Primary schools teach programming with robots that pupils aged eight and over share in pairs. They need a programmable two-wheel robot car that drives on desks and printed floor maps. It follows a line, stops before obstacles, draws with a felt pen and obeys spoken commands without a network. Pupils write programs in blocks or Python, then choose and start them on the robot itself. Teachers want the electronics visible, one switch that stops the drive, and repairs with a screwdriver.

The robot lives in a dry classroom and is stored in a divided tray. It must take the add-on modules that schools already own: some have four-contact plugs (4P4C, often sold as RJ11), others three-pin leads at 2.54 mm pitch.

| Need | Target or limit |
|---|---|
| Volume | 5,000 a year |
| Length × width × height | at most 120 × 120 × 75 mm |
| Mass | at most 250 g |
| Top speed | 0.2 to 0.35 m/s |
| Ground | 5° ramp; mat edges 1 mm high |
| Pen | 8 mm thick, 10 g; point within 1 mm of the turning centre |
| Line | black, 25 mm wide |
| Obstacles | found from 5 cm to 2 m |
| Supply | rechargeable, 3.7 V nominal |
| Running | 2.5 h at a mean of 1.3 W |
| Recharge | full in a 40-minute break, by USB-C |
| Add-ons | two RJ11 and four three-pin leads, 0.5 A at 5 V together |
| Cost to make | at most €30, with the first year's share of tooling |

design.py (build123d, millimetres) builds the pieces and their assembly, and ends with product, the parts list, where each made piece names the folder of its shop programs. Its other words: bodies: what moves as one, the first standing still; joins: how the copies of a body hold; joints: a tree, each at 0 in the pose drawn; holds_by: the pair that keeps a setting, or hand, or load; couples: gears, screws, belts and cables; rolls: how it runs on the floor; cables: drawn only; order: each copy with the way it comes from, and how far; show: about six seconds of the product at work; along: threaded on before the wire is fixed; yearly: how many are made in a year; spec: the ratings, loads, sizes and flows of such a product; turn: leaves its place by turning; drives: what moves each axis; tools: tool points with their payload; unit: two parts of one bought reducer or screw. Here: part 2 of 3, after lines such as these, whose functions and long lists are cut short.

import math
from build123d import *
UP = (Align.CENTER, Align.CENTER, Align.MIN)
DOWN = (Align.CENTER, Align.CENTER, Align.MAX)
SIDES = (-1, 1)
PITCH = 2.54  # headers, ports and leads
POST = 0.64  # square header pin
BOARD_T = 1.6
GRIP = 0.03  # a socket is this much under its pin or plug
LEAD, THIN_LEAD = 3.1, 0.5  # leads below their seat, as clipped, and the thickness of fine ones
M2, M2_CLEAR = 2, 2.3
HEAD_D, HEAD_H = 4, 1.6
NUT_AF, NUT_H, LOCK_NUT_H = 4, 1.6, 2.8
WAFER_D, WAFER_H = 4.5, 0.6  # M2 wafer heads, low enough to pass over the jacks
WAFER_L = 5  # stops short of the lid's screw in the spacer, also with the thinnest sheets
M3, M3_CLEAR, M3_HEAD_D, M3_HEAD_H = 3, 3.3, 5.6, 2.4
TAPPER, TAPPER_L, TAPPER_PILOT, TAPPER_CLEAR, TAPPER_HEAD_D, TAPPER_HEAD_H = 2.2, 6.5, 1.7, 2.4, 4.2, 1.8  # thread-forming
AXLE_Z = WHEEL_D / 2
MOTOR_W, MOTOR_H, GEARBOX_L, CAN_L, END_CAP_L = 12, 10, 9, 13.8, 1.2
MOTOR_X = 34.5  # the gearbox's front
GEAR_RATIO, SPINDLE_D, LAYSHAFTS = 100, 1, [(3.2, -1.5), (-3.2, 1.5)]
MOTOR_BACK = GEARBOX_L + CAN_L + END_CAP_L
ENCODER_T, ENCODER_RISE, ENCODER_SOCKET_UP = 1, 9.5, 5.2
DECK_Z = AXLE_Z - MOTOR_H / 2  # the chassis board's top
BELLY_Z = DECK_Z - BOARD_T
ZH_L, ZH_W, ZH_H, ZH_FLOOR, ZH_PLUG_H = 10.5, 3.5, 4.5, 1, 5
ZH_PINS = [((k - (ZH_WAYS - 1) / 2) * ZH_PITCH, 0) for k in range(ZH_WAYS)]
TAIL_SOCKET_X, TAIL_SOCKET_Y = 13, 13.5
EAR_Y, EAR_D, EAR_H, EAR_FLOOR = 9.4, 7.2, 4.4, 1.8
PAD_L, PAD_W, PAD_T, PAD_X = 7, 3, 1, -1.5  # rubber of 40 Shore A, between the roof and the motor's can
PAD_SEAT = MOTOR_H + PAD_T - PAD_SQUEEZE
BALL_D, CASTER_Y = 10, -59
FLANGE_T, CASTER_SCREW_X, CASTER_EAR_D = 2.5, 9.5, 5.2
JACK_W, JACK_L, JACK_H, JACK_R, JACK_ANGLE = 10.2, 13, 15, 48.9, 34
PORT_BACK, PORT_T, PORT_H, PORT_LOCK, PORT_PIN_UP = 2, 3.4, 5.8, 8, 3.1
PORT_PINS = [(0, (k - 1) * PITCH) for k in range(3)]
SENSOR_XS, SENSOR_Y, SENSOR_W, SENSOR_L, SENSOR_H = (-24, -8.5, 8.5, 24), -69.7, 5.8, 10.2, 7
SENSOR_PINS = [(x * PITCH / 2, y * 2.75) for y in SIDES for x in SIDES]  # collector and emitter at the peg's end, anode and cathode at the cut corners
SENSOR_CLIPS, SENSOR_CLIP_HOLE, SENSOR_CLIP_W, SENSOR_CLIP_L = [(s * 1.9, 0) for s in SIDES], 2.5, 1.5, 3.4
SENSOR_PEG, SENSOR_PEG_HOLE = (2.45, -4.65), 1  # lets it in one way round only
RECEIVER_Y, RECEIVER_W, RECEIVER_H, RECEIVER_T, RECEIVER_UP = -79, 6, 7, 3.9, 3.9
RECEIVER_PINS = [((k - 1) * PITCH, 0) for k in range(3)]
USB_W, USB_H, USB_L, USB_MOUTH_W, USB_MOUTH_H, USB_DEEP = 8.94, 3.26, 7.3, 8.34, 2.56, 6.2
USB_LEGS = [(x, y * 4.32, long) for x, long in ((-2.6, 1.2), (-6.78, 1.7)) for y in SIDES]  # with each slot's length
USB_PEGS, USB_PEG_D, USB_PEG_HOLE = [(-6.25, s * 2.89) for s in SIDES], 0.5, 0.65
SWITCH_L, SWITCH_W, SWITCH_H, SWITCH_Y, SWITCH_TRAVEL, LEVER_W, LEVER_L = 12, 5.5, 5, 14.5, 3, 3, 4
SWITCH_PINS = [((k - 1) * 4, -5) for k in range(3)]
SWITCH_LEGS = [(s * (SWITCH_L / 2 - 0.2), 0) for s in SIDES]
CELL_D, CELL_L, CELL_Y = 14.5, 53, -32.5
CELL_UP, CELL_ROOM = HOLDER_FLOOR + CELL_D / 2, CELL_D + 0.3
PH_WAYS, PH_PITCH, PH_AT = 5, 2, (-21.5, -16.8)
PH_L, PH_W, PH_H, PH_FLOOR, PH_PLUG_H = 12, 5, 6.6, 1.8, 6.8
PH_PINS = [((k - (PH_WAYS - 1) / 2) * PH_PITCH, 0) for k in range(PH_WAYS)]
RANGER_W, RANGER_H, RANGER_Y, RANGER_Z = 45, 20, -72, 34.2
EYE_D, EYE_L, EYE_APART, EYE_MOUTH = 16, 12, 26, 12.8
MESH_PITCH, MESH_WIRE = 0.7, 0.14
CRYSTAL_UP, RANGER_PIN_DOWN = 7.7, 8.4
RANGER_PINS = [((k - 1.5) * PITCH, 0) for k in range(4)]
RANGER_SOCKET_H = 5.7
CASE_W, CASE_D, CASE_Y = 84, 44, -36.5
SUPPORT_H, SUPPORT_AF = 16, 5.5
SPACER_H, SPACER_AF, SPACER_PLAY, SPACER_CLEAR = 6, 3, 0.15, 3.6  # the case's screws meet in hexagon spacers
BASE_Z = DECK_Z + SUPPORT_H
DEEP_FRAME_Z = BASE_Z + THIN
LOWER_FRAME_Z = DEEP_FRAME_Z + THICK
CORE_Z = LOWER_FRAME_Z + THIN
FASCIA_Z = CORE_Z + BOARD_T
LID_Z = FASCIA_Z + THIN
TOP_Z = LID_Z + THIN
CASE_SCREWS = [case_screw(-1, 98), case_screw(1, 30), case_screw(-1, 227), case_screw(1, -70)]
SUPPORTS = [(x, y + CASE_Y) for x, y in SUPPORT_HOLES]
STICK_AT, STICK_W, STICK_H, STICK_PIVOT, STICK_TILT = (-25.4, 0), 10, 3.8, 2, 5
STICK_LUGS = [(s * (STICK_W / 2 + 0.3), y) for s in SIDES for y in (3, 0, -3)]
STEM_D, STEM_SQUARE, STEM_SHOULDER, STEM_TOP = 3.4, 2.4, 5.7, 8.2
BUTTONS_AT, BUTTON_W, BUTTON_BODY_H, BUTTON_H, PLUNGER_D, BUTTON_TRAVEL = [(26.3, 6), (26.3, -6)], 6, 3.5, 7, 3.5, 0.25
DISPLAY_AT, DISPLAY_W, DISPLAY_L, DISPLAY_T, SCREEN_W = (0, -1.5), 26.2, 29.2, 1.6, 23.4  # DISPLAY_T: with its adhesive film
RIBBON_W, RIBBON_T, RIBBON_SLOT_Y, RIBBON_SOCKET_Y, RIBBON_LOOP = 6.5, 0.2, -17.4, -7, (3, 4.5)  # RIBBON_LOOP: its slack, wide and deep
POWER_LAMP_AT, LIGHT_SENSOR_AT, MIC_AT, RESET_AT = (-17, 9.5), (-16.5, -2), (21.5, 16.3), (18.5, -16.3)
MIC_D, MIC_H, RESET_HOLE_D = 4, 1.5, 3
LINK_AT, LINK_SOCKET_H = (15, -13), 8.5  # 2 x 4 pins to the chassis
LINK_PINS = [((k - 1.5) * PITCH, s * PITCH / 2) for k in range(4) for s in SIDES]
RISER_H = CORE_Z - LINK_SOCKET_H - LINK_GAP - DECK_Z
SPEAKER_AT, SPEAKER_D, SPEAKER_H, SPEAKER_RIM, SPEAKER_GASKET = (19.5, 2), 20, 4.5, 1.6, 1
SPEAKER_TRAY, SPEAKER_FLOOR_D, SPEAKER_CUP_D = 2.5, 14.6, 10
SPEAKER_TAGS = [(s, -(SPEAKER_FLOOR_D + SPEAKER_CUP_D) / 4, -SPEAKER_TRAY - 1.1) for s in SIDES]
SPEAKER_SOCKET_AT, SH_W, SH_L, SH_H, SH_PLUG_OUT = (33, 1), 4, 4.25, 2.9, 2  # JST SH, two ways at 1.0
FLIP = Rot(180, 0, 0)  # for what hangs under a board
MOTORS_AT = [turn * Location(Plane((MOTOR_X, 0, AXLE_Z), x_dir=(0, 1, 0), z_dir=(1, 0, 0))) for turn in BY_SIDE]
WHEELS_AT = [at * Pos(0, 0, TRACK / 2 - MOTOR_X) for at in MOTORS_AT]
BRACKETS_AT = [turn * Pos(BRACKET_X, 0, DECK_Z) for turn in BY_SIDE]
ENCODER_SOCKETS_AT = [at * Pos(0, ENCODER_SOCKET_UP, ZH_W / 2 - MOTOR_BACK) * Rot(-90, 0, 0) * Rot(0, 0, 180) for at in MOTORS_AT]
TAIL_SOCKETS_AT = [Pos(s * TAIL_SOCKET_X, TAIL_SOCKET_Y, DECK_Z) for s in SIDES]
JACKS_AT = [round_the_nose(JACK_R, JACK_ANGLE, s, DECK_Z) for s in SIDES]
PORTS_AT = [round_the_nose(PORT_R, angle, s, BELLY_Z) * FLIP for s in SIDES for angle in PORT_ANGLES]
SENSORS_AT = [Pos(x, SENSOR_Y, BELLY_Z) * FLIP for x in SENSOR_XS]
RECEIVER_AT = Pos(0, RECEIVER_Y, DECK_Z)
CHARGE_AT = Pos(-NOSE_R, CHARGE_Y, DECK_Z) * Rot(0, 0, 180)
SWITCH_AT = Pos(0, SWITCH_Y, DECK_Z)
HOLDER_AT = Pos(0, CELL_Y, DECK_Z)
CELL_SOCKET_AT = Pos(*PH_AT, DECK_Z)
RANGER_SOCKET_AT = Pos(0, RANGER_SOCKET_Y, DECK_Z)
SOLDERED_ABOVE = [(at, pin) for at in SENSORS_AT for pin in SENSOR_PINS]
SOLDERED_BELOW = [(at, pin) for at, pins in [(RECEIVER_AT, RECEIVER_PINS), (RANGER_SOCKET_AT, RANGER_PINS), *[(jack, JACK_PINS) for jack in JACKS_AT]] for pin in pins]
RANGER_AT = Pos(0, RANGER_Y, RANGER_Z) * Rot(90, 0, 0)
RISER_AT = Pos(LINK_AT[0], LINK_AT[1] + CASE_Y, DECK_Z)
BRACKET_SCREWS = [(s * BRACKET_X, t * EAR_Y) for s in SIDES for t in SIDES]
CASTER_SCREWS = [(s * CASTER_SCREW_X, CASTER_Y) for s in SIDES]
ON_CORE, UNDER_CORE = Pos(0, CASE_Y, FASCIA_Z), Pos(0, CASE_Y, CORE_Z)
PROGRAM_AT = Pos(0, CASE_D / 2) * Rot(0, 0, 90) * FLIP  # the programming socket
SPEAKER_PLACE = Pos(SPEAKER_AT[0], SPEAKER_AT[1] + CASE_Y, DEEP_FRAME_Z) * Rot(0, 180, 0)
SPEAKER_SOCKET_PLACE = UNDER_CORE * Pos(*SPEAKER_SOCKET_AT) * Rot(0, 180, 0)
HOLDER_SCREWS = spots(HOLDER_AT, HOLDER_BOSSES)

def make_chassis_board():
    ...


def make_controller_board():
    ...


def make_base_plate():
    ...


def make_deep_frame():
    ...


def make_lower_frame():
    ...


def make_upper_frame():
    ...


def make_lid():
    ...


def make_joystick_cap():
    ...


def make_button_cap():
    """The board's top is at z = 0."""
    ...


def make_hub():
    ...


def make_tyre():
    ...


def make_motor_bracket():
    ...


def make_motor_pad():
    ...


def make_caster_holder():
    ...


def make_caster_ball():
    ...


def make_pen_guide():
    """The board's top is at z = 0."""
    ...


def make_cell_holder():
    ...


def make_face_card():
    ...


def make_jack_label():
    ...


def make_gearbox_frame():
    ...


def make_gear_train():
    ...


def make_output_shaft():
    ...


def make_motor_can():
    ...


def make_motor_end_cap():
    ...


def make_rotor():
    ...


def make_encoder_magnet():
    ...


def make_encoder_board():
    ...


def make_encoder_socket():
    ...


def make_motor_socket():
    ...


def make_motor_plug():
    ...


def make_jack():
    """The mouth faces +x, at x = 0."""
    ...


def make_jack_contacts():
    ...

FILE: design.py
def make_port_pin():
    with BuildPart() as pin:
        with BuildSketch(Plane.XZ) as side:
            tip, h = PORT_BACK + PORT_T + PORT_LOCK - 1, POST / 2
            Polygon((-h, -LEAD), (h, -LEAD), (h, PORT_PIN_UP - h), (tip, PORT_PIN_UP - h), (tip, PORT_PIN_UP + h), (-h, PORT_PIN_UP + h), align=None)
            fillet(side.vertices().sort_by_distance((-h, PORT_PIN_UP + h, 0))[0], 1)
        extrude(amount=POST / 2, both=True)
    return pin.part


def make_port_housing():
    with BuildPart() as housing:
        with Locations((PORT_BACK, 0)):
            Box(PORT_T, 3 * PITCH, PORT_H, align=(Align.MIN, Align.CENTER, Align.MIN))
        with BuildSketch(Plane.XZ):
            root = PORT_BACK + PORT_T
            Polygon((root, PORT_H), (root, PORT_H - 1), (root + 3, PORT_H - 1), (root + 3.7, PORT_H - 1.6), (root + 5, PORT_H - 1.6),
                    (root + PORT_LOCK, PORT_H - 0.7), (root + PORT_LOCK, PORT_H), align=None)  # the friction lock
        extrude(amount=PITCH + 0.2, both=True)
        with Locations(*[(PORT_BACK + PORT_T / 2, y, PORT_PIN_UP) for _, y in PORT_PINS]):
            Box(PORT_T, POST, POST, mode=Mode.SUBTRACT)
    return housing.part


def make_line_sensor():
    with BuildPart() as sensor:
        with BuildSketch(Plane.XZ) as end:
            Rectangle(SENSOR_W, 4.2, align=(Align.CENTER, Align.MIN))
            chamfer(end.vertices().group_by(Axis.Y)[-1], 1)
        extrude(amount=SENSOR_L / 2, both=True)
        with Locations(*[Location((s * SENSOR_W / 2, SENSOR_L / 2), 45) for s in SIDES]):  # the corners that mark its front
            Box(1.8, 1.8, SENSOR_H, align=UP, mode=Mode.SUBTRACT)
        with Locations((0, -2.75), (0, 2.75)):
            Cylinder(1.4, SENSOR_H - 0.3, align=UP)
        fillet(sensor.edges().group_by(Axis.Z)[-1], 1.2)
        Box(2.9, 1.6, SENSOR_H, align=UP)  # the screen between them
        with BuildSketch(Plane.XZ):  # two clips that snap through the board
            back, catch = SENSOR_W / 2 - 0.05, -BOARD_T - 0.1
            Polygon((back, 0), (back - 0.7, 0), (back - 0.7, -SENSOR_CLIP_L), (back - 0.2, -SENSOR_CLIP_L), (back + 0.55, catch), (back, catch), align=None)
            mirror(about=Plane.YZ)
        extrude(amount=SENSOR_CLIP_W / 2, both=True)
        with Locations(*[(s * SENSOR_W / 2, t * (SENSOR_CLIP_W / 2 + 0.25)) for s in SIDES for t in SIDES]):  # the slits that let them spring
            Box(1.4, 0.5, 2.6, align=UP, mode=Mode.SUBTRACT)
        with Locations(SENSOR_PEG):
            Cylinder(SENSOR_PEG_HOLE / 2 - 0.1, 1.2, align=DOWN)
    return sensor.part


def make_sensor_leads():
    with BuildPart() as leads:
        with Locations(*SENSOR_PINS):
            Box(THIN_LEAD, THIN_LEAD, LEAD, align=DOWN)
    return leads.part


def make_solder_joint():
    with BuildPart() as joint:
        with BuildSketch(Plane.XZ):
            with BuildLine():
                Polyline((0.7, 0), (0, 0), (0, LEAD - BOARD_T), (0.4, LEAD - BOARD_T))
                ThreePointArc((0.4, LEAD - BOARD_T), (0.85, 0.6), (0.7, 0))
            make_face()
        revolve(axis=Axis.Z)
        Box(THIN_LEAD, THIN_LEAD, LEAD, align=UP, mode=Mode.SUBTRACT)
    return joint.part


def make_receiver():
    with BuildPart() as receiver:
        with Locations((0, 0, RECEIVER_UP)):
            Box(RECEIVER_W, RECEIVER_T, RECEIVER_H, align=UP)
        chamfer(receiver.edges().group_by(Axis.Y)[0], 0.25)
        with Locations((0, 0.45 - RECEIVER_T / 2, RECEIVER_UP + RECEIVER_H - 2.6)):
            Sphere(2.15)  # lens
    return receiver.part


def make_receiver_leads():
    with BuildPart() as leads:
        with BuildSketch(Plane.XZ):
            for x, _ in RECEIVER_PINS:
                with Locations((x, -LEAD)):
                    Rectangle(THIN_LEAD, LEAD + RECEIVER_UP - 0.8, align=(Align.CENTER, Align.MIN))
                with Locations((0.87 * x, RECEIVER_UP - 1)):
                    Rectangle(1.2, 0.6)  # what is left of the lead frame's bar
                with Locations((0.75 * x, RECEIVER_UP)):
                    Rectangle(THIN_LEAD, 1, align=(Align.CENTER, Align.MAX))
        extrude(amount=0.2, both=True)
    return leads.part


def make_usb_shell():
    """The mouth faces +x, at x = 0."""
    with BuildPart() as shell:
        with BuildSketch(Plane.YZ):
            with Locations((0, USB_H / 2)):
                RectangleRounded(USB_W, USB_H, 1.4)
                RectangleRounded(USB_MOUTH_W, USB_MOUTH_H, 1.15, mode=Mode.SUBTRACT)
        extrude(amount=-USB_L)
        for x, y, long in USB_LEGS:
            with Locations((x, y, USB_H / 2)):
                Box(long - 0.7, 0.3, USB_H / 2 + 1.2, align=DOWN)
        with Locations((-4.6, 0, USB_H / 2 - 0.3)):  # a window in each side, between the legs
            Box(2, 2 * USB_W, 0.9, mode=Mode.SUBTRACT)
        with Locations(*USB_PEGS):
            Cylinder(USB_PEG_D / 2, USB_H / 2, align=UP, mode=Mode.SUBTRACT)
    return shell.part


def make_usb_tongue():
    with BuildPart() as tongue:
        with BuildSketch(Plane.YZ.offset(-USB_L)):
            with Locations((0, USB_H / 2)):
                RectangleRounded(USB_MOUTH_W, USB_MOUTH_H, 1.15)
        extrude(amount=USB_L - USB_DEEP)
        with Locations((-USB_DEEP, 0, USB_H / 2)):
            Box(4.45, 6.69, 0.7, align=(Align.MIN, Align.CENTER, Align.CENTER))
        with Locations(*[(x, y, 0.4) for x, y in USB_PEGS]):
            Cylinder(USB_PEG_D / 2, 1.2, align=DOWN)
    return tongue.part


def make_power_switch():
    with BuildPart() as body:
        Box(SWITCH_L, SWITCH_W, SWITCH_H, align=UP)
        with Locations((0, SWITCH_W / 2, SWITCH_H / 2)):
            Box(LEVER_W + SWITCH_TRAVEL, 4, LEVER_W + 0.1, mode=Mode.SUBTRACT)
        for x, y in SWITCH_PINS:
            with Locations((x, y - 0.2, SWITCH_H / 2)):
                Box(0.8, -y - 1, 0.4, align=(Align.CENTER, Align.MIN, Align.MAX))
                Box(0.8, 0.4, SWITCH_H / 2 + LEAD, align=(Align.CENTER, Align.MIN, Align.MAX))
        with Locations(*SWITCH_LEGS):
            Box(0.4, 0.8, LEAD, align=DOWN)
    return body.part


def make_switch_lever():
    with BuildPart() as lever:
        with Locations((-SWITCH_TRAVEL / 2, SWITCH_W / 2 - 1.95, SWITCH_H / 2)):
            Box(LEVER_W, LEVER_L + 1.95, LEVER_W, align=(Align.CENTER, Align.MIN, Align.CENTER))
        chamfer(lever.edges().group_by(Axis.Y)[-1], 0.3)
    return lever.part


def make_cell():
    with BuildPart() as cell:
        Cylinder(CELL_D / 2, CELL_L)
        fillet(cell.edges().filter_by(GeomType.CIRCLE), 0.8)
        with Locations((0, 0, -CELL_L / 2), (0, 0, CELL_L / 2)):
            Cylinder(CELL_D / 2 - 2, 0.3, mode=Mode.SUBTRACT)  # the sleeve ends on an insulating disc
    return cell.part


def make_cell_socket():
    with BuildPart() as socket:
        Box(PH_L, PH_W, PH_H, align=UP)
        with GridLocations(PH_L + 1, 0, 2, 1):
            Box(1, 2.6, 3, align=UP)  # solder tabs
        with Locations(*[(x, -PH_W / 2) for x, _ in PH_PINS]):
            Box(THIN_LEAD, 3.6, 0.25, align=UP)  # tails
        with Locations((0, 0, PH_FLOOR)):
            Box(PH_L - 1.2 - GRIP, PH_W - 1.2 - GRIP, PH_H, align=UP, mode=Mode.SUBTRACT)
            with Locations((0, PH_W / 2)):
                Box(PH_L - 5, 1.4, PH_H, align=UP, mode=Mode.SUBTRACT)  # keyway
            with Locations(*PH_PINS):
                Cylinder(THIN_LEAD / 2, 3.4, align=UP)
    return socket.part


def make_cell_plug():
    with BuildPart() as plug:
        Box(PH_L - 1.2, PH_W - 1.2, PH_PLUG_H, align=UP)
        chamfer(plug.edges().group_by(Axis.Z)[0], 0.3)
        with GridLocations(PH_L - 6, 0, 2, 1):
            with Locations((0, PH_W / 2 - 0.6)):
                Box(0.8, 1.2, PH_PLUG_H, align=UP)  # keys
        with Locations((0, 0, PH_PLUG_H)):
            Box(PH_L - 0.2, PH_W - 1.2, 1, align=DOWN)
        with Locations(*PH_PINS):
            Cylinder(THIN_LEAD / 2, 3.6, align=UP, mode=Mode.SUBTRACT)
    return plug.part


def socket_strip(pins, high, deep):
    with BuildPart() as strip:
        Box(2 * pins[-1][0] + PITCH, 2 * pins[-1][1] + PITCH, high, align=UP)
        with Locations(*[(x, y, high) for x, y in pins]):
            Box(POST - GRIP, POST - GRIP, deep, align=DOWN, mode=Mode.SUBTRACT)
        with BuildSketch(Plane.XY.offset(high)):
            with Locations(*pins):
                Rectangle(1.4, 1.4)
        extrude(amount=-0.45, taper=45, mode=Mode.SUBTRACT)  # leads the pins in
    return strip.part


def make_ranger_socket():
    with BuildPart() as socket:
        add(socket_strip(RANGER_PINS, RANGER_SOCKET_H, RANGER_SOCKET_H - 0.5))
        with Locations(*RANGER_PINS):
            Box(THIN_LEAD, THIN_LEAD, LEAD, align=DOWN)
    return socket.part


def make_riser_pin():
    with BuildPart() as pin:
        with Locations((0, 0, -LEAD)):
            Box(POST, POST, LEAD + RISER_H + 6, align=UP)
    return pin.part


def make_riser_body():
    with BuildPart() as body:
        Box(4 * PITCH, 2 * PITCH, RISER_H, align=UP)
        chamfer(body.edges().filter_by(Axis.Z), 0.4)
        with Locations(*LINK_PINS):
            Box(POST, POST, RISER_H, align=UP, mode=Mode.SUBTRACT)
    return body.part


# ---------------------------------------------------------------- bought: ranger (the board's front at z = 0, y up)

def make_ranger_pins():
    with BuildPart() as pins:
        h, behind = POST / 2, -BOARD_T - PITCH / 2
        tip = DECK_Z + 1 - RANGER_Z
        with BuildSketch(Plane.YZ):
            Polygon((h - RANGER_PIN_DOWN, 0.9), (-h - RANGER_PIN_DOWN, 0.9), (-h - RANGER_PIN_DOWN, behind + h), (tip, behind + h), (tip, behind - h),
                    (h - RANGER_PIN_DOWN, behind - h), align=None)
        pin = extrude(amount=h, both=True, mode=Mode.PRIVATE)
        with Locations(*RANGER_PINS):
            add(pin)
        with Locations(*[(x, -RANGER_PIN_DOWN) for x, _ in RANGER_PINS]):
            Cone(0.85, 0.5, 0.6, align=UP)  # solder
    return pins.part


def make_ranger_board():
    with BuildPart() as board:
        with BuildSketch():
            RectangleRounded(RANGER_W, RANGER_H, 0.5)
            with GridLocations(RANGER_W - 3.6, RANGER_H - 3.6, 2, 2):
                Circle(0.9, mode=Mode.SUBTRACT)
        extrude(amount=-BOARD_T)
        add(make_ranger_pins(), mode=Mode.SUBTRACT)
    return board.part


def make_ranger_chips():  # and the header's bar, on the board's back
    with BuildPart() as chips:
        with Locations((-15, 0, -BOARD_T), (15, 0, -BOARD_T)):
            Box(3.9, 8.7, 1.5, align=DOWN)
        with Locations((0, 2, -BOARD_T)):
            Box(8.7, 3.9, 1.5, align=DOWN)
        with Locations((0, DECK_Z + RANGER_SOCKET_H - RANGER_Z, -BOARD_T)):
            Box(4 * PITCH, PITCH + 0.3, PITCH, align=(Align.CENTER, Align.MIN, Align.MAX))
        add(make_ranger_pins(), mode=Mode.SUBTRACT)
    return chips.part


def make_ranger_can():
    with BuildPart() as can:
        Cylinder(EYE_D / 2, EYE_L, align=UP)
        fillet(can.edges().group_by(Axis.Z)[-1], 0.5)
        with Locations((0, 0, 2)):
            Cylinder(EYE_D / 2 - 0.5, EYE_L - 2.5, align=UP, mode=Mode.SUBTRACT)
            Cylinder(EYE_MOUTH / 2, EYE_L, align=UP, mode=Mode.SUBTRACT)
            Cylinder(5, 5, align=UP)  # the piezo disc on its mount
        with Locations((0, 0, 7)):
            Cone(1, 3.5, 2, align=UP)  # its horn
        with Locations((0, 0, 7.6)):
            Cone(0.4, 3.2, 1.4, align=UP, mode=Mode.SUBTRACT)
    return can.part


def make_ranger_mesh():
    count, inside = round(EYE_MOUTH / MESH_PITCH), EYE_D / 2 - 0.5
    with BuildPart() as mesh:
        with BuildSketch(Plane.XZ):  # the black liner that holds the gauze
            Polygon((5, 2), (inside, 2), (inside, EYE_L - 0.5), (EYE_MOUTH / 2 + 0.4, EYE_L - 0.5), (EYE_MOUTH / 2 + 0.4, 6), (5, 6), align=None)
        revolve(axis=Axis.Z)
        for below, across in ((0.6, (1, 0)), (0.8, (0, 1))):  # warp and weft
            with BuildSketch(Plane.XY.offset(EYE_L - below)):
                with Locations(*[Vector(across) * (k - (count - 1) / 2) * MESH_PITCH for k in range(count)]):
                    Rectangle(MESH_WIRE, EYE_D, rotation=90 * across[1])
                Circle(inside - 0.3, mode=Mode.INTERSECT)
            extrude(amount=-MESH_WIRE)
    return mesh.part


def make_ranger_crystal():
    with BuildPart() as crystal:  # HC-49S
        with BuildSketch():
            with Locations((0, CRYSTAL_UP)):
                SlotOverall(10.1, 3.6)
        extrude(amount=3.4)
        fillet(crystal.edges().group_by(Axis.Z)[-1], 0.4)
        with BuildSketch():
            with Locations((0, CRYSTAL_UP)):
                SlotOverall(11, 4.5)
        extrude(amount=0.6)
    return crystal.part


# ---------------------------------------------------------------- bought: parts of the controller (seated on z = 0)

def make_joystick():
    with BuildPart() as body:
        Box(STICK_W, STICK_W, STICK_H, align=UP)
        chamfer(body.edges().filter_by(Axis.Z), 0.5)
        with Locations(*STICK_LUGS):
            Box(0.8, 1, 0.3, align=UP)
        with Locations((0, 0, STICK_PIVOT)):
            Sphere(STEM_D / 2 + 0.03, mode=Mode.SUBTRACT)
            Cone(STEM_D / 2, STEM_D / 2 + 0.17, STICK_H - STICK_PIVOT, align=UP, mode=Mode.SUBTRACT)
    return body.part


def make_joystick_stem():
    with BuildPart() as stem:
        with Locations((0, 0, STICK_PIVOT)):
            Sphere(STEM_D / 2 - 0.01)
            Cylinder(STEM_D / 2 - 0.05, STEM_SHOULDER - STICK_PIVOT, align=UP)
        with Locations((0, 0, STEM_SHOULDER)):
            Box(STEM_SQUARE, STEM_SQUARE, STEM_TOP - STEM_SHOULDER, align=UP)
    return stem.part

def make_button():
    with BuildPart() as body:
        Box(BUTTON_W, BUTTON_W, BUTTON_BODY_H, align=UP)
        with GridLocations(BUTTON_W + 1.4, 4.5, 2, 2):
            Box(1.6, 0.7, 0.3, align=UP)
        with Locations((0, 0, BUTTON_BODY_H)):
            Cylinder(PLUNGER_D / 2 + 0.05, 2 + BUTTON_TRAVEL, align=DOWN, mode=Mode.SUBTRACT)
            with GridLocations(4.6, 4.6, 2, 2):
                Cylinder(0.4, 0.2, align=UP)  # the pegs that rivet its cover on
    return body.part


def make_button_plunger():
    with BuildPart() as plunger:
        with Locations((0, 0, BUTTON_H)):
            Cylinder(PLUNGER_D / 2, BUTTON_H - BUTTON_BODY_H + 2, align=DOWN)
        chamfer(plunger.edges().group_by(Axis.Z)[-1], 0.15)
    return plunger.part


def make_display_screen():
    with BuildPart() as screen:
        with Locations((0, (DISPLAY_L - DISPLAY_W) / 2, DISPLAY_T)):
            Box(SCREEN_W, SCREEN_W, 0.6, align=DOWN)
    return screen.part


def make_display():
    with BuildPart() as display:
        Box(DISPLAY_W, DISPLAY_L, DISPLAY_T, align=UP)
        with Locations((0, -DISPLAY_L / 2, DISPLAY_T)):
            Box(DISPLAY_W - 1.2, 5, 0.5, align=DOWN, mode=Mode.SUBTRACT)  # the driver's ledge
        add(make_display_screen(), mode=Mode.SUBTRACT)
    return display.part


def make_display_ribbon():
    slot, under = RIBBON_SLOT_Y - DISPLAY_AT[1], -BOARD_T - 1
    rise, low = slot + RIBBON_LOOP[0], -BOARD_T - RIBBON_LOOP[1]
    with BuildPart() as ribbon:
        with BuildSketch(Plane.YZ):
            with BuildLine():
                FilletPolyline((-DISPLAY_L / 2, 0.9), (slot, 0.9), (slot, low), (rise, low), (rise, under), (RIBBON_SOCKET_Y - DISPLAY_AT[1], under), radius=1.2)
            trace(line_width=RIBBON_T)
        extrude(amount=RIBBON_W / 2, both=True)
    return ribbon.part


def make_ribbon_socket():  # FPC, twelve ways at 0.5
    with BuildPart() as socket:
        Box(10.1, 5.6, 2, align=UP)
        with Locations((0, 0, 1)):
            Box(RIBBON_W + 0.1, 2.8, RIBBON_T, align=(Align.CENTER, Align.MIN, Align.CENTER), mode=Mode.SUBTRACT)
    return socket.part


def make_link_socket():
    return socket_strip(LINK_PINS, LINK_SOCKET_H, 6.5)


def make_microphone():
    with BuildPart() as microphone:
        Cylinder(MIC_D / 2, MIC_H, align=UP)
        fillet(microphone.edges().group_by(Axis.Z)[-1], 0.2)
        with Locations((0, 0, MIC_H)):
            Cylinder(0.5, 0.3, align=DOWN, mode=Mode.SUBTRACT)
    return microphone.part


def make_speaker_basket():
    a, b, g = SPEAKER_D / 2 - SPEAKER_RIM - 0.8, SPEAKER_FLOOR_D / 2, -SPEAKER_GASKET
    with BuildPart() as basket:
        with BuildSketch(Plane.XZ):
            with BuildLine():
                Polyline((0, -SPEAKER_TRAY), (b, -SPEAKER_TRAY), (a, g), (SPEAKER_D / 2, g), (SPEAKER_D / 2, g - 0.5), (a + 0.5, g - 0.5),
                         (b + 0.4, -SPEAKER_TRAY - 0.5), (0, -SPEAKER_TRAY - 0.5), close=True)
            make_face()
        revolve(axis=Axis.Z)
        with PolarLocations((SPEAKER_CUP_D + SPEAKER_FLOOR_D) / 4, 6):
            Cylinder(0.8, 2 * SPEAKER_H, mode=Mode.SUBTRACT)
        with Locations((0, 0, -SPEAKER_H)):
            Cylinder(SPEAKER_CUP_D / 2, SPEAKER_H - SPEAKER_TRAY, align=UP)  # the magnet in its cup
        with Locations(*SPEAKER_TAGS):
            Box(1.4, 1.6, 0.6, align=UP)  # solder tags
    return basket.part


def make_speaker_cone():
    edge, g = SPEAKER_D / 2 - SPEAKER_RIM, -SPEAKER_GASKET
    with BuildPart() as cone:  # with its adhesive rim
        with BuildSketch(Plane.XZ):
            with BuildLine():
                Polyline((0, g - 0.1), (3.6, g - 0.9), (edge - 1, g), (SPEAKER_D / 2, g), (SPEAKER_D / 2, 0), (edge, 0), (edge, g + 0.25),
                         (edge - 1, g + 0.25), (3.6, g - 0.65), (0, g + 0.15), close=True)
            make_face()
        revolve(axis=Axis.Z)
    return cone.part


def make_speaker_socket():
    """The mouth faces -y."""
    with BuildPart() as socket:
        Box(SH_W, SH_L, SH_H, align=UP)
        with Locations((0, 1, SH_H / 2)):
            Box(SH_W - 1 - GRIP, SH_L, SH_H - 1 - GRIP, align=(Align.CENTER, Align.MAX, Align.CENTER), mode=Mode.SUBTRACT)
    return socket.part


def make_speaker_plug():
    with BuildPart() as plug:
        with Locations((0, 1, SH_H / 2)):
            Box(SH_W - 1, 1 + SH_L / 2 + SH_PLUG_OUT, SH_H - 1, align=(Align.CENTER, Align.MAX, Align.CENTER))
        with Locations((0, -SH_L / 2 - SH_PLUG_OUT + 0.5, SH_H / 2)):
            Box(SH_W + 0.6, 1, SH_H - 1)
    return plug.part


# ---------------------------------------------------------------- bought: fasteners

def make_screw(length, d=M2, head_d=HEAD_D, head_h=HEAD_H, point=None):
    """point: the length of a thread-forming screw's tip."""
    with BuildPart() as screw:
        Cylinder(head_d / 2, head_h, align=UP)
        fillet(screw.edges().group_by(Axis.Z)[-1], 0.56 * head_h)
        Cylinder(d / 2, length - (point or 0), align=DOWN)
        if point:
            with Locations((0, 0, -length)):
                Cone(0.2, d / 2, point, align=UP)
        else:
            chamfer(screw.edges().group_by(Axis.Z)[0], 0.12 * d)
        with BuildSketch(Plane.XY.offset(head_h)):
            Rectangle(1.05 * d, d / 4)
            Rectangle(d / 4, 1.05 * d)
        extrude(amount=-0.56 * head_h, mode=Mode.SUBTRACT)
    return screw.part


def hexagon(across, high, thread=M2):
    with BuildPart() as bar:
        Cylinder(0.58 * across, high, align=UP)
        chamfer(bar.edges().filter_by(GeomType.CIRCLE), 0.2)
        with BuildSketch():
            RegularPolygon(across / 2, 6, major_radius=False)
            Circle(thread / 2, mode=Mode.SUBTRACT)
        extrude(amount=high, mode=Mode.INTERSECT)
    return bar.part


def make_nut():
    return hexagon(NUT_AF, NUT_H)


def make_lock_nut():
    with BuildPart() as nut:
        add(hexagon(NUT_AF, NUT_H))
        with Locations((0, 0, NUT_H)):  # the crown that holds the nylon ring
            Cylinder(NUT_AF / 2 - 0.05, LOCK_NUT_H - NUT_H, align=UP)
        fillet(nut.edges().group_by(Axis.Z)[-1], 0.5)
        Cylinder(M2 / 2, LOCK_NUT_H, align=UP, mode=Mode.SUBTRACT)
    return nut.part


def make_support():
    return hexagon(SUPPORT_AF, SUPPORT_H, M3)


def make_case_spacer():
    return hexagon(SPACER_AF, SPACER_H)


if __name__ == "__main__":
    hub, tyre, bracket, pad, label = make_hub(), make_tyre(), make_motor_bracket(), make_motor_pad(), make_jack_label()
    gearbox, gears, shaft, can, end_cap = make_gearbox_frame(), make_gear_train(), make_output_shaft(), make_motor_can(), make_motor_end_cap()
    rotor, magnet, encoder, encoder_socket = make_rotor(), make_encoder_magnet(), make_encoder_board(), make_encoder_socket()
    motor_socket, motor_plug = make_motor_socket(), make_motor_plug()
    jack, jack_contacts, port, port_pin = make_jack(), make_jack_contacts(), make_port_housing(), make_port_pin()
    riser_pin, solder = make_riser_pin(), make_solder_joint()
    sensor, sensor_leads, usb_shell, usb_tongue = make_line_sensor(), make_sensor_leads(), make_usb_shell(), make_usb_tongue()
    button, plunger, button_cap = make_button(), make_button_plunger(), make_button_cap()
    eye, mesh = make_ranger_can(), make_ranger_mesh()
    short_screw, long_screw, wafer_screw = make_screw(6), make_screw(8), make_screw(WAFER_L, M2, WAFER_D, WAFER_H)
    nylon_screw, tapping_screw = make_screw(6, M3, M3_HEAD_D, M3_HEAD_H), make_screw(TAPPER_L, TAPPER, TAPPER_HEAD_D, TAPPER_HEAD_H, point=1.8)
    nut, lock_nut, support, spacer = make_nut(), make_lock_nut(), make_support(), make_case_spacer()

    assembly = Compound(children=[
        Pos(0, 0, BELLY_Z) * make_chassis_board(),  # Chassis board-1
        *[at * hub for at in WHEELS_AT],  # Hub
        *[at * tyre for at in WHEELS_AT],  # Tyre
        *[at * bracket for at in BRACKETS_AT],  # Motor bracket
        *[at * Pos(PAD_X, 0, PAD_SEAT - PAD_T) * pad for at in BRACKETS_AT],  # Motor pad
        *[at * gearbox for at in MOTORS_AT],  # Gearbox frame
        *[at * gears for at in MOTORS_AT],  # Gear train
        *[at * shaft for at in MOTORS_AT],  # Output shaft
        *[at * can for at in MOTORS_AT],  # Motor can
        *[at * end_cap for at in MOTORS_AT],  # Motor end cap
        *[at * rotor for at in MOTORS_AT],  # Rotor
        *[at * magnet for at in MOTORS_AT],  # Encoder magnet
        *[at * encoder for at in MOTORS_AT],  # Encoder board
        *[at * encoder_socket for at in ENCODER_SOCKETS_AT],  # Encoder socket
        *[at * motor_socket for at in TAIL_SOCKETS_AT],  # Motor socket
        *[at * Pos(0, 0, ZH_FLOOR) * motor_plug for at in ENCODER_SOCKETS_AT + TAIL_SOCKETS_AT],  # Motor plug
        Pos(0, CASTER_Y, BALL_D / 2) * make_caster_holder(),  # Caster holder-1
        Pos(0, CASTER_Y, BALL_D / 2) * make_caster_ball(),  # Caster ball-1
        Pos(0, 0, DECK_Z) * make_pen_guide(),  # Pen guide-1
        *[at * jack for at in JACKS_AT],  # Jack
        *[at * jack_contacts for at in JACKS_AT],  # Jack contacts
        *[at * Pos(-JACK_L / 2, 0, JACK_H) * label for at in JACKS_AT],  # Jack label
        *[at * port for at in PORTS_AT],  # Port housing
        *[at * Pos(*pin) * port_pin for at in PORTS_AT for pin in PORT_PINS],  # Port pin
        *[at * sensor for at in SENSORS_AT],  # Line sensor
        *[at * sensor_leads for at in SENSORS_AT],  # Line sensor leads
        RECEIVER_AT * make_receiver(),  # Infrared receiver-1
        RECEIVER_AT * make_receiver_leads(),  # Receiver leads-1
        *[at * Pos(*pin, -BOARD_T) * FLIP * solder for at, pin in SOLDERED_ABOVE + SOLDERED_BELOW],  # Solder joint
        *[at * usb_shell for at in (CHARGE_AT, UNDER_CORE * PROGRAM_AT)],  # USB socket
        *[at * usb_tongue for at in (CHARGE_AT, UNDER_CORE * PROGRAM_AT)],  # USB tongue
        SWITCH_AT * make_power_switch(),  # Power switch-1
        SWITCH_AT * make_switch_lever(),  # Switch lever-1
        HOLDER_AT * make_cell_holder(),  # Cell holder-1
        HOLDER_AT * Pos(0, 0, CELL_UP) * Rot(0, 90, 0) * make_cell(),  # Cell-1
        CELL_SOCKET_AT * make_cell_socket(),  # Cell socket-1
        CELL_SOCKET_AT * Pos(0, 0, PH_FLOOR) * make_cell_plug(),  # Cell plug-1
        RISER_AT * make_riser_body(),  # Riser header-1
        *[RISER_AT * Pos(*pin) * riser_pin for pin in LINK_PINS],  # Riser pin
        RANGER_SOCKET_AT * make_ranger_socket(),  # Ranger socket-1
        RANGER_AT * make_ranger_board(),  # Ranger board-1
        *[RANGER_AT * Pos(s * EYE_APART / 2, 0) * eye for s in SIDES],  # Ranger can
        *[RANGER_AT * Pos(s * EYE_APART / 2, 0) * mesh for s in SIDES],  # Ranger mesh
        RANGER_AT * make_ranger_crystal(),  # Ranger crystal-1
        RANGER_AT * make_ranger_chips(),  # Ranger chips-1
        RANGER_AT * make_ranger_pins(),  # Ranger pins-1
        RANGER_AT * make_face_card(),  # Face card-1
        Pos(0, CASE_Y, BASE_Z) * make_base_plate(),  # Base plate-1
        Pos(0, CASE_Y, DEEP_FRAME_Z) * make_deep_frame(),  # Deep frame-1
        Pos(0, CASE_Y, LOWER_FRAME_Z) * make_lower_frame(),  # Lower frame-1
        UNDER_CORE * make_controller_board(),  # Controller board-1
        ON_CORE * make_upper_frame(),  # Upper frame-1
        Pos(0, CASE_Y, LID_Z) * make_lid(),  # Lid-1
        ON_CORE * Pos(*DISPLAY_AT) * make_display(),  # Display-1
        ON_CORE * Pos(*DISPLAY_AT) * make_display_screen(),  # Display screen-1
        ON_CORE * Pos(*DISPLAY_AT) * make_display_ribbon(),  # Display ribbon-1
        UNDER_CORE * Pos(0, RIBBON_SOCKET_Y) * FLIP * make_ribbon_socket(),  # Ribbon socket-1
        UNDER_CORE * Pos(*LINK_AT) * FLIP * make_link_socket(),  # Link socket-1
        ON_CORE * Pos(*MIC_AT) * make_microphone(),  # Microphone-1
        ON_CORE * Pos(*STICK_AT) * make_joystick(),  # Joystick-1
        ON_CORE * Pos(*STICK_AT) * make_joystick_stem(),  # Joystick stem-1
        ON_CORE * Pos(*STICK_AT, STEM_SHOULDER) * make_joystick_cap(),  # Joystick cap-1
        *[ON_CORE * Pos(*at) * button for at in BUTTONS_AT],  # Button
        *[ON_CORE * Pos(*at) * plunger for at in BUTTONS_AT],  # Button plunger
        *[ON_CORE * Pos(*at) * button_cap for at in BUTTONS_AT],  # Button cap
        SPEAKER_PLACE * make_speaker_basket(),  # Speaker-1
        SPEAKER_PLACE * make_speaker_cone(),  # Speaker cone-1
        SPEAKER_SOCKET_PLACE * make_speaker_socket(),  # Speaker socket-1
        SPEAKER_SOCKET_PLACE * make_speaker_plug(),  # Speaker plug-1
        *[Pos(x, y, DECK_Z) * support for x, y in SUPPORTS],  # Support
        *[Pos(x, y, BELLY_Z) * FLIP * nylon_screw for x, y in SUPPORTS],  # Support screw
        *[Pos(x, y, DEEP_FRAME_Z) * nylon_screw for x, y in SUPPORTS],  # Support screw
        *[Pos(x, y, BELLY_Z - FLANGE_T) * FLIP * short_screw for x, y in CASTER_SCREWS],  # Screw
        *[Pos(x, y, DECK_Z) * nut for x, y in CASTER_SCREWS],  # Nut
        *[Pos(x, y, BELLY_Z) * FLIP * long_screw for x, y in BRACKET_SCREWS],  # Bracket screw
        *[Pos(x, y, DECK_Z + EAR_FLOOR) * lock_nut for x, y in BRACKET_SCREWS],  # Lock nut
        *[Pos(x, y, BELLY_Z) * FLIP * tapping_screw for x, y in HOLDER_SCREWS],  # Holder screw
        *[Pos(x, y + CASE_Y, TOP_Z) * long_screw for x, y in CASE_SCREWS],  # Case screw
        *[Pos(x, y + CASE_Y, CORE_Z - SPACER_H) * spacer for x, y in CASE_SCREWS],  # Case spacer
        *[Pos(x, y + CASE_Y, BASE_Z) * FLIP * wafer_screw for x, y in CASE_SCREWS],  # Base screw
    ])


def made(folder, material, finish, **more):
    return {"folder": folder, "material": material, "finish": finish, **more}


def bought(name, material, finish, grams, **more):
    return {"bought": name, "material": material, "finish": finish, "grams": grams, **more}


def thread(d, start, end, male=False):
    return {"male": male, "d": d, "pitch": {M2: 0.4, M3: 0.5}[d], "from": [0, 0, start], "to": [0, 0, end]}


def copies(name, *numbers):
    return [f"{name}-{k}" for k in numbers]


def put(what, way, travel=20):
    return {"put": what, "from": way, "travel": travel}


def motor_wire(side, k):
    """One of the six cores that arch from an encoder's plug, over the bracket, down into the plug on the tail."""
    across, out = ZH_PINS[k][0], ZH_FLOOR + ZH_PLUG_H
    run = [((MOTOR_X - MOTOR_BACK + ZH_W / 2, -across, AXLE_Z + ENCODER_SOCKET_UP + out), (0, 0, 1)),
           ((17.5 + 0.15 * across, 1.5 - 0.8 * across, 38.5), (0.9, 0.4, 0.1)),
           ((21 + 0.7 * across, 9.5 - 0.1 * across, 37.5), (-0.1, 1, -0.3)),
           ((TAIL_SOCKET_X + 2 + 0.8 * across, TAIL_SOCKET_Y + 1.5, 29.5), (-0.5, 0, -0.85)),
           ((TAIL_SOCKET_X + across, TAIL_SOCKET_Y, DECK_Z + out), (0, 0, -1))]
    return {"d": 0.9, "finish": "black rubber", "through": [["chassis", [side * x, y, z], [side * u, v, w]] for (x, y, z), (u, v, w) in run]}


def speaker_wire(k, finish):
    """70 mm long, and laid in a loop: the base can lie beside the open case while the plug goes in."""
    s = SIDES[k]
    plug = (SPEAKER_SOCKET_PLACE * Pos(-s * 0.5, -SH_L / 2 - SH_PLUG_OUT, SH_H / 2)).position
    tag = (SPEAKER_PLACE * Pos(*SPEAKER_TAGS[k])).position
    loop = [((30, -7.5, 2.2), (-0.8, -0.5, -0.35)), ((22, -9.2, 1.2), (-1, 0, 0)), ((4, -9.2, 1.2), (-1, 0, 0)),
            ((-2.5, -3.5, 1.6), (0, 1, 0)), ((3, 1.5, 2.2), (1, 0, 0.1)), ((11, -3.5, 3.6), (0.7, -0.7, 0.1))]  # from the case's centre and the base's top
    run = [(plug, (0, -1, 0)), *[(Vector(x, y + CASE_Y, DEEP_FRAME_Z + z) + Vector(-way[1], way[0]) * 0.4 * s, way) for (x, y, z), way in loop],
           (tag + Vector(0, -0.3 + 0.5 * s, 0.2 + 0.1 * s), (1, 0.3, 0))]
    return {"d": 0.6, "finish": finish, "through": [["chassis", list(at), list(way)] for at, way in run]}


def cell_wire(k, finish):
    """One of the five cores that arch from the cell's plug into its sleeve."""
    (x, y), across, slope = PH_AT, PH_PINS[k][0], math.radians(35)
    sleeve = (x + 2 + 0.65 * across, CELL_Y + CELL_D / 2 * math.cos(slope), DECK_Z + CELL_UP + CELL_D / 2 * math.sin(slope))
    run = [((x + across, y, DECK_Z + PH_FLOOR + PH_PLUG_H), (0, 0, 1)), ((x + 1.2 + 0.8 * across, y - 5.6, BASE_Z - 2), (0.2, -1, 0)),
           (sleeve, (0, -math.cos(slope), -math.sin(slope)))]
    return {"d": 1.2, "finish": finish, "through": [["chassis", list(at), list(way)] for at, way in run]}


GEARMOTOR = "N20 gear motor 6 V 0.25 A with 100:1 metal gearbox and Hall encoder"
RANGER = "ultrasonic ranger HC-SR04, 5 V 15 mA"
JACK = "RJ11 jack 4P4C, right angle, latch up"
PORT = "KK 2.54 header 1x3, right angle, friction lock"
SENSOR = "reflective infrared sensor TCRT5000"
RECEIVER = "infrared receiver TSOP34838, 38 kHz"
USB = "USB-C socket, 16 pins, 5 V 3 A"
SWITCH = "slide switch SPDT, right angle, 3 mm travel, 30 V 0.5 A"
RISER = "elevated pin header 2x4, 2.54 mm pitch, 3 A"
DISPLAY = "TFT display 1.3 inch 240 x 240, 3.3 V, with ribbon and adhesive back"
STICK = "five-way navigation switch 10 x 10, surface mount, 1.6 N"
BUTTON = "push button PTS645, 7 mm high, surface mount, 1.6 N, 50 mA"
SPEAKER = "small loudspeaker 20 x 4.5, 8 ohm, 0.5 W, adhesive rim"
MOTOR_PARTS = ["Gearbox frame", "Gear train", "Output shaft", "Motor can", "Motor end cap", "Rotor", "Encoder magnet", "Encoder board", "Encoder socket"]
RANGER_PARTS = ["Ranger board-1", *copies("Ranger can", 1, 2), *copies("Ranger mesh", 1, 2), "Ranger crystal-1", "Ranger chips-1", "Ranger pins-1"]
RISER_PINS, SOLDER_JOINTS = copies("Riser pin", *range(1, 9)), copies("Solder joint", *range(1, len(SOLDERED_ABOVE + SOLDERED_BELOW) + 1))
ABOVE, BELOW = [0, 0, 1], [0, 0, -1]
WHEELS = [(1, "right", -1), (2, "left", 1)]  # copy, the robot's own side, and the side in x

product = {
    "name": "WeeeCore Bot, a programmable two-wheel educational robot car",
    "yearly": 5000,
    "pieces": {
        "Chassis board": made("chassis_board", "FR4", "black plastic"),
        "Controller board": made("controller_board", "FR4", "black plastic"),
        "Hub": made("hub", "ABS", "white plastic"),
        "Tyre": made("tyre", "rubber NR", "black rubber"),
        "Motor bracket": made("motor_bracket", "ABS", "white plastic"),
        "Motor pad": made("motor_pad", "rubber NBR", "black rubber"),
        "Pen guide": made("pen_guide", "ABS", "black plastic"),
        "Cell holder": made("cell_holder", "ABS", "black plastic"),
        "Caster holder": made("caster_holder", "PA6", "black plastic"),
        "Face card": made("face_card", "card", "#57525a paint"),
        "Jack label": made("jack_label", "PET", "#f07c32 plastic"),
        "Base plate": made("base_plate", "acrylic", "clear"),
        "Deep frame": made("deep_frame", "acrylic", "clear"),
        "Lower frame": made("lower_frame", "acrylic", "clear"),
        "Upper frame": made("upper_frame", "acrylic", "clear"),
        "Lid": made("lid", "acrylic", "clear"),
        "Joystick cap": made("joystick_cap", "ABS", "white plastic"),
        "Button cap": made("button_cap", "PC", "clear"),
        "Gearbox frame": bought(GEARMOTOR, "brass", "brass", 3),
        "Gear train": bought(GEARMOTOR, "steel", "steel", 0.45),
        "Output shaft": bought(GEARMOTOR, "steel", "steel", 0.9),
        "Motor can": bought(GEARMOTOR, "steel", "zinc steel", 5.2),
        "Motor end cap": bought(GEARMOTOR, "PA6", "black plastic", 0.3),
        "Rotor": bought(GEARMOTOR, "steel and copper", "copper", 2.5),
        "Encoder magnet": bought(GEARMOTOR, "ferrite", "dark grey plastic", 0.4),
        "Encoder board": bought(GEARMOTOR, "FR4", "#d8d4c4 plastic", 0.7),
        "Encoder socket": bought(GEARMOTOR, "PA6", "white plastic", 0.3),
        "Motor socket": bought("JST ZH header, 6 ways, 1.5 mm pitch, 1 A", "PA6", "white plastic", 0.3),
        "Motor plug": bought("JST ZH plug, 6 ways, crimped on the motor lead, 1 A", "PA6", "white plastic", 0.3),
        "Caster ball": bought("acetal ball 10 mm, ground", "acetal (POM)", "white plastic", 0.74),
        "Jack": bought(JACK, "PBT", "black plastic", 1.7),
        "Jack contacts": bought(JACK, "phosphor bronze", "gold", 0.05),
        "Port housing": bought(PORT, "PA6", "#f2ece4 plastic", 0.25),
        "Port pin": bought(PORT, "brass", "tin", 0.06),
        "Line sensor": bought(SENSOR, "PC", "black plastic", 0.3),
        "Line sensor leads": bought(SENSOR, "copper", "tin", 0.027),
        "Infrared receiver": bought(RECEIVER, "epoxy", "black plastic", 0.3),
        "Receiver leads": bought(RECEIVER, "copper", "tin", 0.04),
        "Solder joint": bought("lead-free solder SAC305", "tin", "tin", 0.018),
        "USB socket": bought(USB, "stainless steel", "nickel", 0.5),
        "USB tongue": bought(USB, "PA6", "black plastic", 0.2),
        "Power switch": bought(SWITCH, "steel", "zinc steel", 1),
        "Switch lever": bought(SWITCH, "acetal (POM)", "black plastic", 0.08),
        "Cell": bought("lithium-ion cell 14500 as a pack, 3.7 V 1000 mAh, 5 A, charge 1 A, with protection circuit and 10k thermistor", "steel", "#1f62c4 plastic", 22),
        "Cell socket": bought("JST PH header, 5 ways, 2 mm pitch, surface mount, 2 A a way", "PA6", "white plastic", 0.5),
        "Cell plug": bought("JST PH plug, 5 ways, crimped on the pack's leads, 2 A a way", "PA6", "white plastic", 0.3),
        "Riser header": bought(RISER, "PBT", "black plastic", 1.1),
        "Riser pin": bought(RISER, "brass", "gold", 0.09),
        "Ranger socket": bought("pin header, female 1x4, 2.54 mm pitch, 5.7 mm high", "PBT", "black plastic", 0.3),
        "Ranger board": bought(RANGER, "FR4", "#1f6fae plastic", 2.8),
        "Ranger can": bought(RANGER, "aluminium", "aluminium", 1.9),
        "Ranger mesh": bought(RANGER, "PA6", "black plastic", 0.3),
        "Ranger crystal": bought(RANGER, "steel", "nickel", 0.5),
        "Ranger chips": bought(RANGER, "epoxy", "black plastic", 0.5),
        "Ranger pins": bought(RANGER, "brass", "tin", 0.2),
        "Display": bought(DISPLAY, "PC", "black plastic", 1.8),
        "Display screen": bought(DISPLAY, "polariser film", "#39406a plastic", 0.8),
        "Display ribbon": bought(DISPLAY, "polyimide", "#c8841e plastic", 0.05, flexible=True),
        "Ribbon socket": bought("FPC socket, 12 ways, 0.5 mm pitch", "PA6", "#e8e0c8 plastic", 0.2),
        "Link socket": bought("pin header, female 2x4, 2.54 mm pitch, 8.5 mm high, surface mount", "PBT", "black plastic", 0.8),
        "Microphone": bought("electret microphone CMC-4015, surface mount, -42 dB", "aluminium", "aluminium", 0.1),
        "Joystick": bought(STICK, "steel", "nickel", 0.9),
        "Joystick stem": bought(STICK, "PA6", "dark grey plastic", 0.1),
        "Button": bought(BUTTON, "PA6", "#b4b4b8 plastic", 0.25),
        "Button plunger": bought(BUTTON, "acetal (POM)", "black plastic", 0.06),
        "Speaker": bought(SPEAKER, "steel", "zinc steel", 2.4),
        "Speaker cone": bought(SPEAKER, "polyester film", "black plastic", 0.12),
        "Speaker socket": bought("JST SH header, 2 ways, 1 mm pitch, 1 A", "PA6", "white plastic", 0.06),
        "Speaker plug": bought("JST SH plug, 2 ways, crimped on the speaker's leads", "PA6", "white plastic", 0.04),
        # Nylon spares the acrylic (8 MPa at 0.08 N m), and keeps metal from under the antenna
        "Support": bought("hexagon standoff M3 x 16, female-female, 5.5 across flats, nylon", "PA6", "black plastic", 0.36,
                          threads=[thread(M3, z, SUPPORT_H / 2) for z in (0, SUPPORT_H)]),
        "Support screw": bought("pan head screw M3 x 6, nylon", "PA6", "black plastic", 0.1, threads=[thread(M3, 0, -6, male=True)]),
        "Case spacer": bought("hexagon spacer M2 x 6, threaded through, 3 across flats, brass", "brass", "brass", 0.24,
                              threads=[thread(M2, z, SPACER_H / 2) for z in (0, SPACER_H)]),
        # The case's screws hold by their locking patches, and are seated with only 0.03 N m (9 MPa in the acrylic)
        "Case screw": {"bought": "ISO7045 M2x8"},
        "Base screw": bought(f"wafer head screw M2 x {WAFER_L}, head 4.5 x 0.6, with locking patch", "steel", "nickel", 0.19, threads=[thread(M2, 0, -WAFER_L, male=True)]),
        "Screw": {"bought": "ISO7045 M2x6"},  # bought with a locking patch too
        "Nut": bought("surface-mount nut M2, 4 across flats, 1.6 high, tinned brass", "brass", "tin", 0.15, threads=[thread(M2, 0, NUT_H)]),
        "Bracket screw": {"bought": "ISO7045 M2x8"},
        "Lock nut": bought("nylon-insert lock nut M2, DIN 985 pattern, 2.8 high", "steel", "zinc steel", 0.2, threads=[thread(M2, 0, LOCK_NUT_H)]),
        "Holder screw": {"bought": "TAPPING 2.2x6.5"},
    },
    "bodies": {
        "chassis": ["Chassis board-1"],
        **{f"{side} wheel": [f"Output shaft-{k}", f"Hub-{k}", f"Tyre-{k}"] for k, side, _ in WHEELS},
        **{f"{side} rotor": [f"Rotor-{k}", f"Encoder magnet-{k}"] for k, side, _ in WHEELS},
        "caster": ["Caster ball-1"],
        "joystick": ["Joystick stem-1", "Joystick cap-1"],
        "button A": ["Button plunger-1", "Button cap-1"],
        "button B": ["Button plunger-2", "Button cap-2"],
        "power": ["Switch lever-1"],
    },
    "joins": [
        *[[copy, "Chassis board-1", "solder"] for copy in [
            *copies("Jack contacts", 1, 2), *copies("Port pin", *range(1, 13)), *copies("Line sensor leads", 1, 2, 3, 4), *copies("Motor socket", 1, 2),
            "Receiver leads-1", "USB socket-1", "Power switch-1", "Cell socket-1", *copies("Nut", 1, 2), *RISER_PINS, "Ranger socket-1", *SOLDER_JOINTS]],
        *[[copy, "Controller board-1", "solder"] for copy in [
            "USB socket-2", "Ribbon socket-1", "Link socket-1", "Speaker socket-1", "Microphone-1", "Joystick-1", "Button-1", "Button-2"]],
        *[[f"{a}-{k}", f"{b}-{k}", how] for k in (1, 2) for a, b, how in (
            ("Hub", "Output shaft", "press"), ("Tyre", "Hub", "press"), ("Jack label", "Jack", "glue"), ("Button cap", "Button plunger", "press"),
            ("Motor plug", "Encoder socket", "press"), ("USB tongue", "USB socket", "crimp"), ("Motor pad", "Motor bracket", "glue"))],
        ["Motor plug-3", "Motor socket-1", "press"],
        ["Motor plug-4", "Motor socket-2", "press"],
        ["Speaker plug-1", "Speaker socket-1", "press"],
        ["Cell plug-1", "Cell socket-1", "press"],
        ["Ranger pins-1", "Ranger socket-1", "press"],
        *[[pin, "Link socket-1", "press"] for pin in RISER_PINS],
        *[["Face card-1", can, "press"] for can in copies("Ranger can", 1, 2)],
        ["Joystick cap-1", "Joystick stem-1", "press"],
        ["Caster ball-1", "Caster holder-1", "snap"],
        ["Cell-1", "Cell holder-1", "snap"],
        *[[copy, "Chassis board-1", "snap"] for copy in ["Pen guide-1", *copies("Line sensor", 1, 2, 3, 4)]],
        ["Display-1", "Controller board-1", "glue"],  # like the speaker, the pads and the labels, by the adhesive film that it comes with
        ["Speaker cone-1", "Base plate-1", "glue"],
    ],
    "joints": [
        *[{"name": f"{side} wheel", "type": "hinge", "on": "chassis", "moves": f"{side} wheel", "at": [s * MOTOR_X, 0, AXLE_Z], "axis": [1, 0, 0]} for _, side, s in WHEELS],
        *[{"name": f"{side} rotor", "type": "hinge", "on": "chassis", "moves": f"{side} rotor", "at": [s * (MOTOR_X - GEARBOX_L), 0, AXLE_Z], "axis": [1, 0, 0]} for _, side, s in WHEELS],
        {"name": "caster", "type": "ball", "on": "chassis", "moves": "caster", "at": [0, CASTER_Y, BALL_D / 2], "axis": [1, 0, 0],
         "range": [-180, 180]},  # it rolls without end every way
        # The stem also presses straight down by 0.15, and its turn is only play
        {"name": "joystick", "type": "ball", "on": "chassis", "moves": "joystick", "at": [STICK_AT[0], STICK_AT[1] + CASE_Y, FASCIA_Z + STICK_PIVOT], "axis": [0, 0, 1],
         "range": {"tilt": [-STICK_TILT, STICK_TILT], "lean": [-STICK_TILT, STICK_TILT], "turn": [-2, 2]}, "holds_by": ["Joystick stem-1", "Joystick-1"]},
        *[{"name": name, "type": "slide", "on": "chassis", "moves": name, "at": [x, y + CASE_Y, FASCIA_Z + BUTTON_H], "axis": BELOW, "range": [0, BUTTON_TRAVEL]}
          for name, (x, y) in zip(("button A", "button B"), BUTTONS_AT)],
        {"name": "power", "type": "slide", "on": "chassis", "moves": "power", "at": [0, SWITCH_Y, DECK_Z + SWITCH_H / 2], "axis": [1, 0, 0], "range": [0, SWITCH_TRAVEL]},
    ],
    "couples": [{"follows": f"{side} rotor", "drive": f"{side} wheel", "ratio": GEAR_RATIO, "between": [f"Rotor-{k}", f"Output shaft-{k}"], "unit": True} for k, side, _ in WHEELS],

    "drives": [{"joint": f"{side} wheel", "by": [f"Motor can-{k}", f"Output shaft-{k}"], "rated": 0.016, "peak": 0.048, "speed": 750, "brake": False}
               for k, side, _ in WHEELS],  # the 6 V motor (3.8 mN m/A) stalls at 0.195 A behind the bridge on 5 V; through 100:1 at 65%; the speed is unloaded
    "rolls": {"along": [0, -1, 0], "wheels": [*[[f"{side} wheel", f"Tyre-{k}"] for k, side, _ in WHEELS], ["caster.turn", "Caster ball-1"]]},
    "tools": [{"on": "Pen guide-1", "at": [0, 0, DECK_Z], "payload_kg": 0.01}],  # a felt pen, which slides in the guide and draws by its own weight
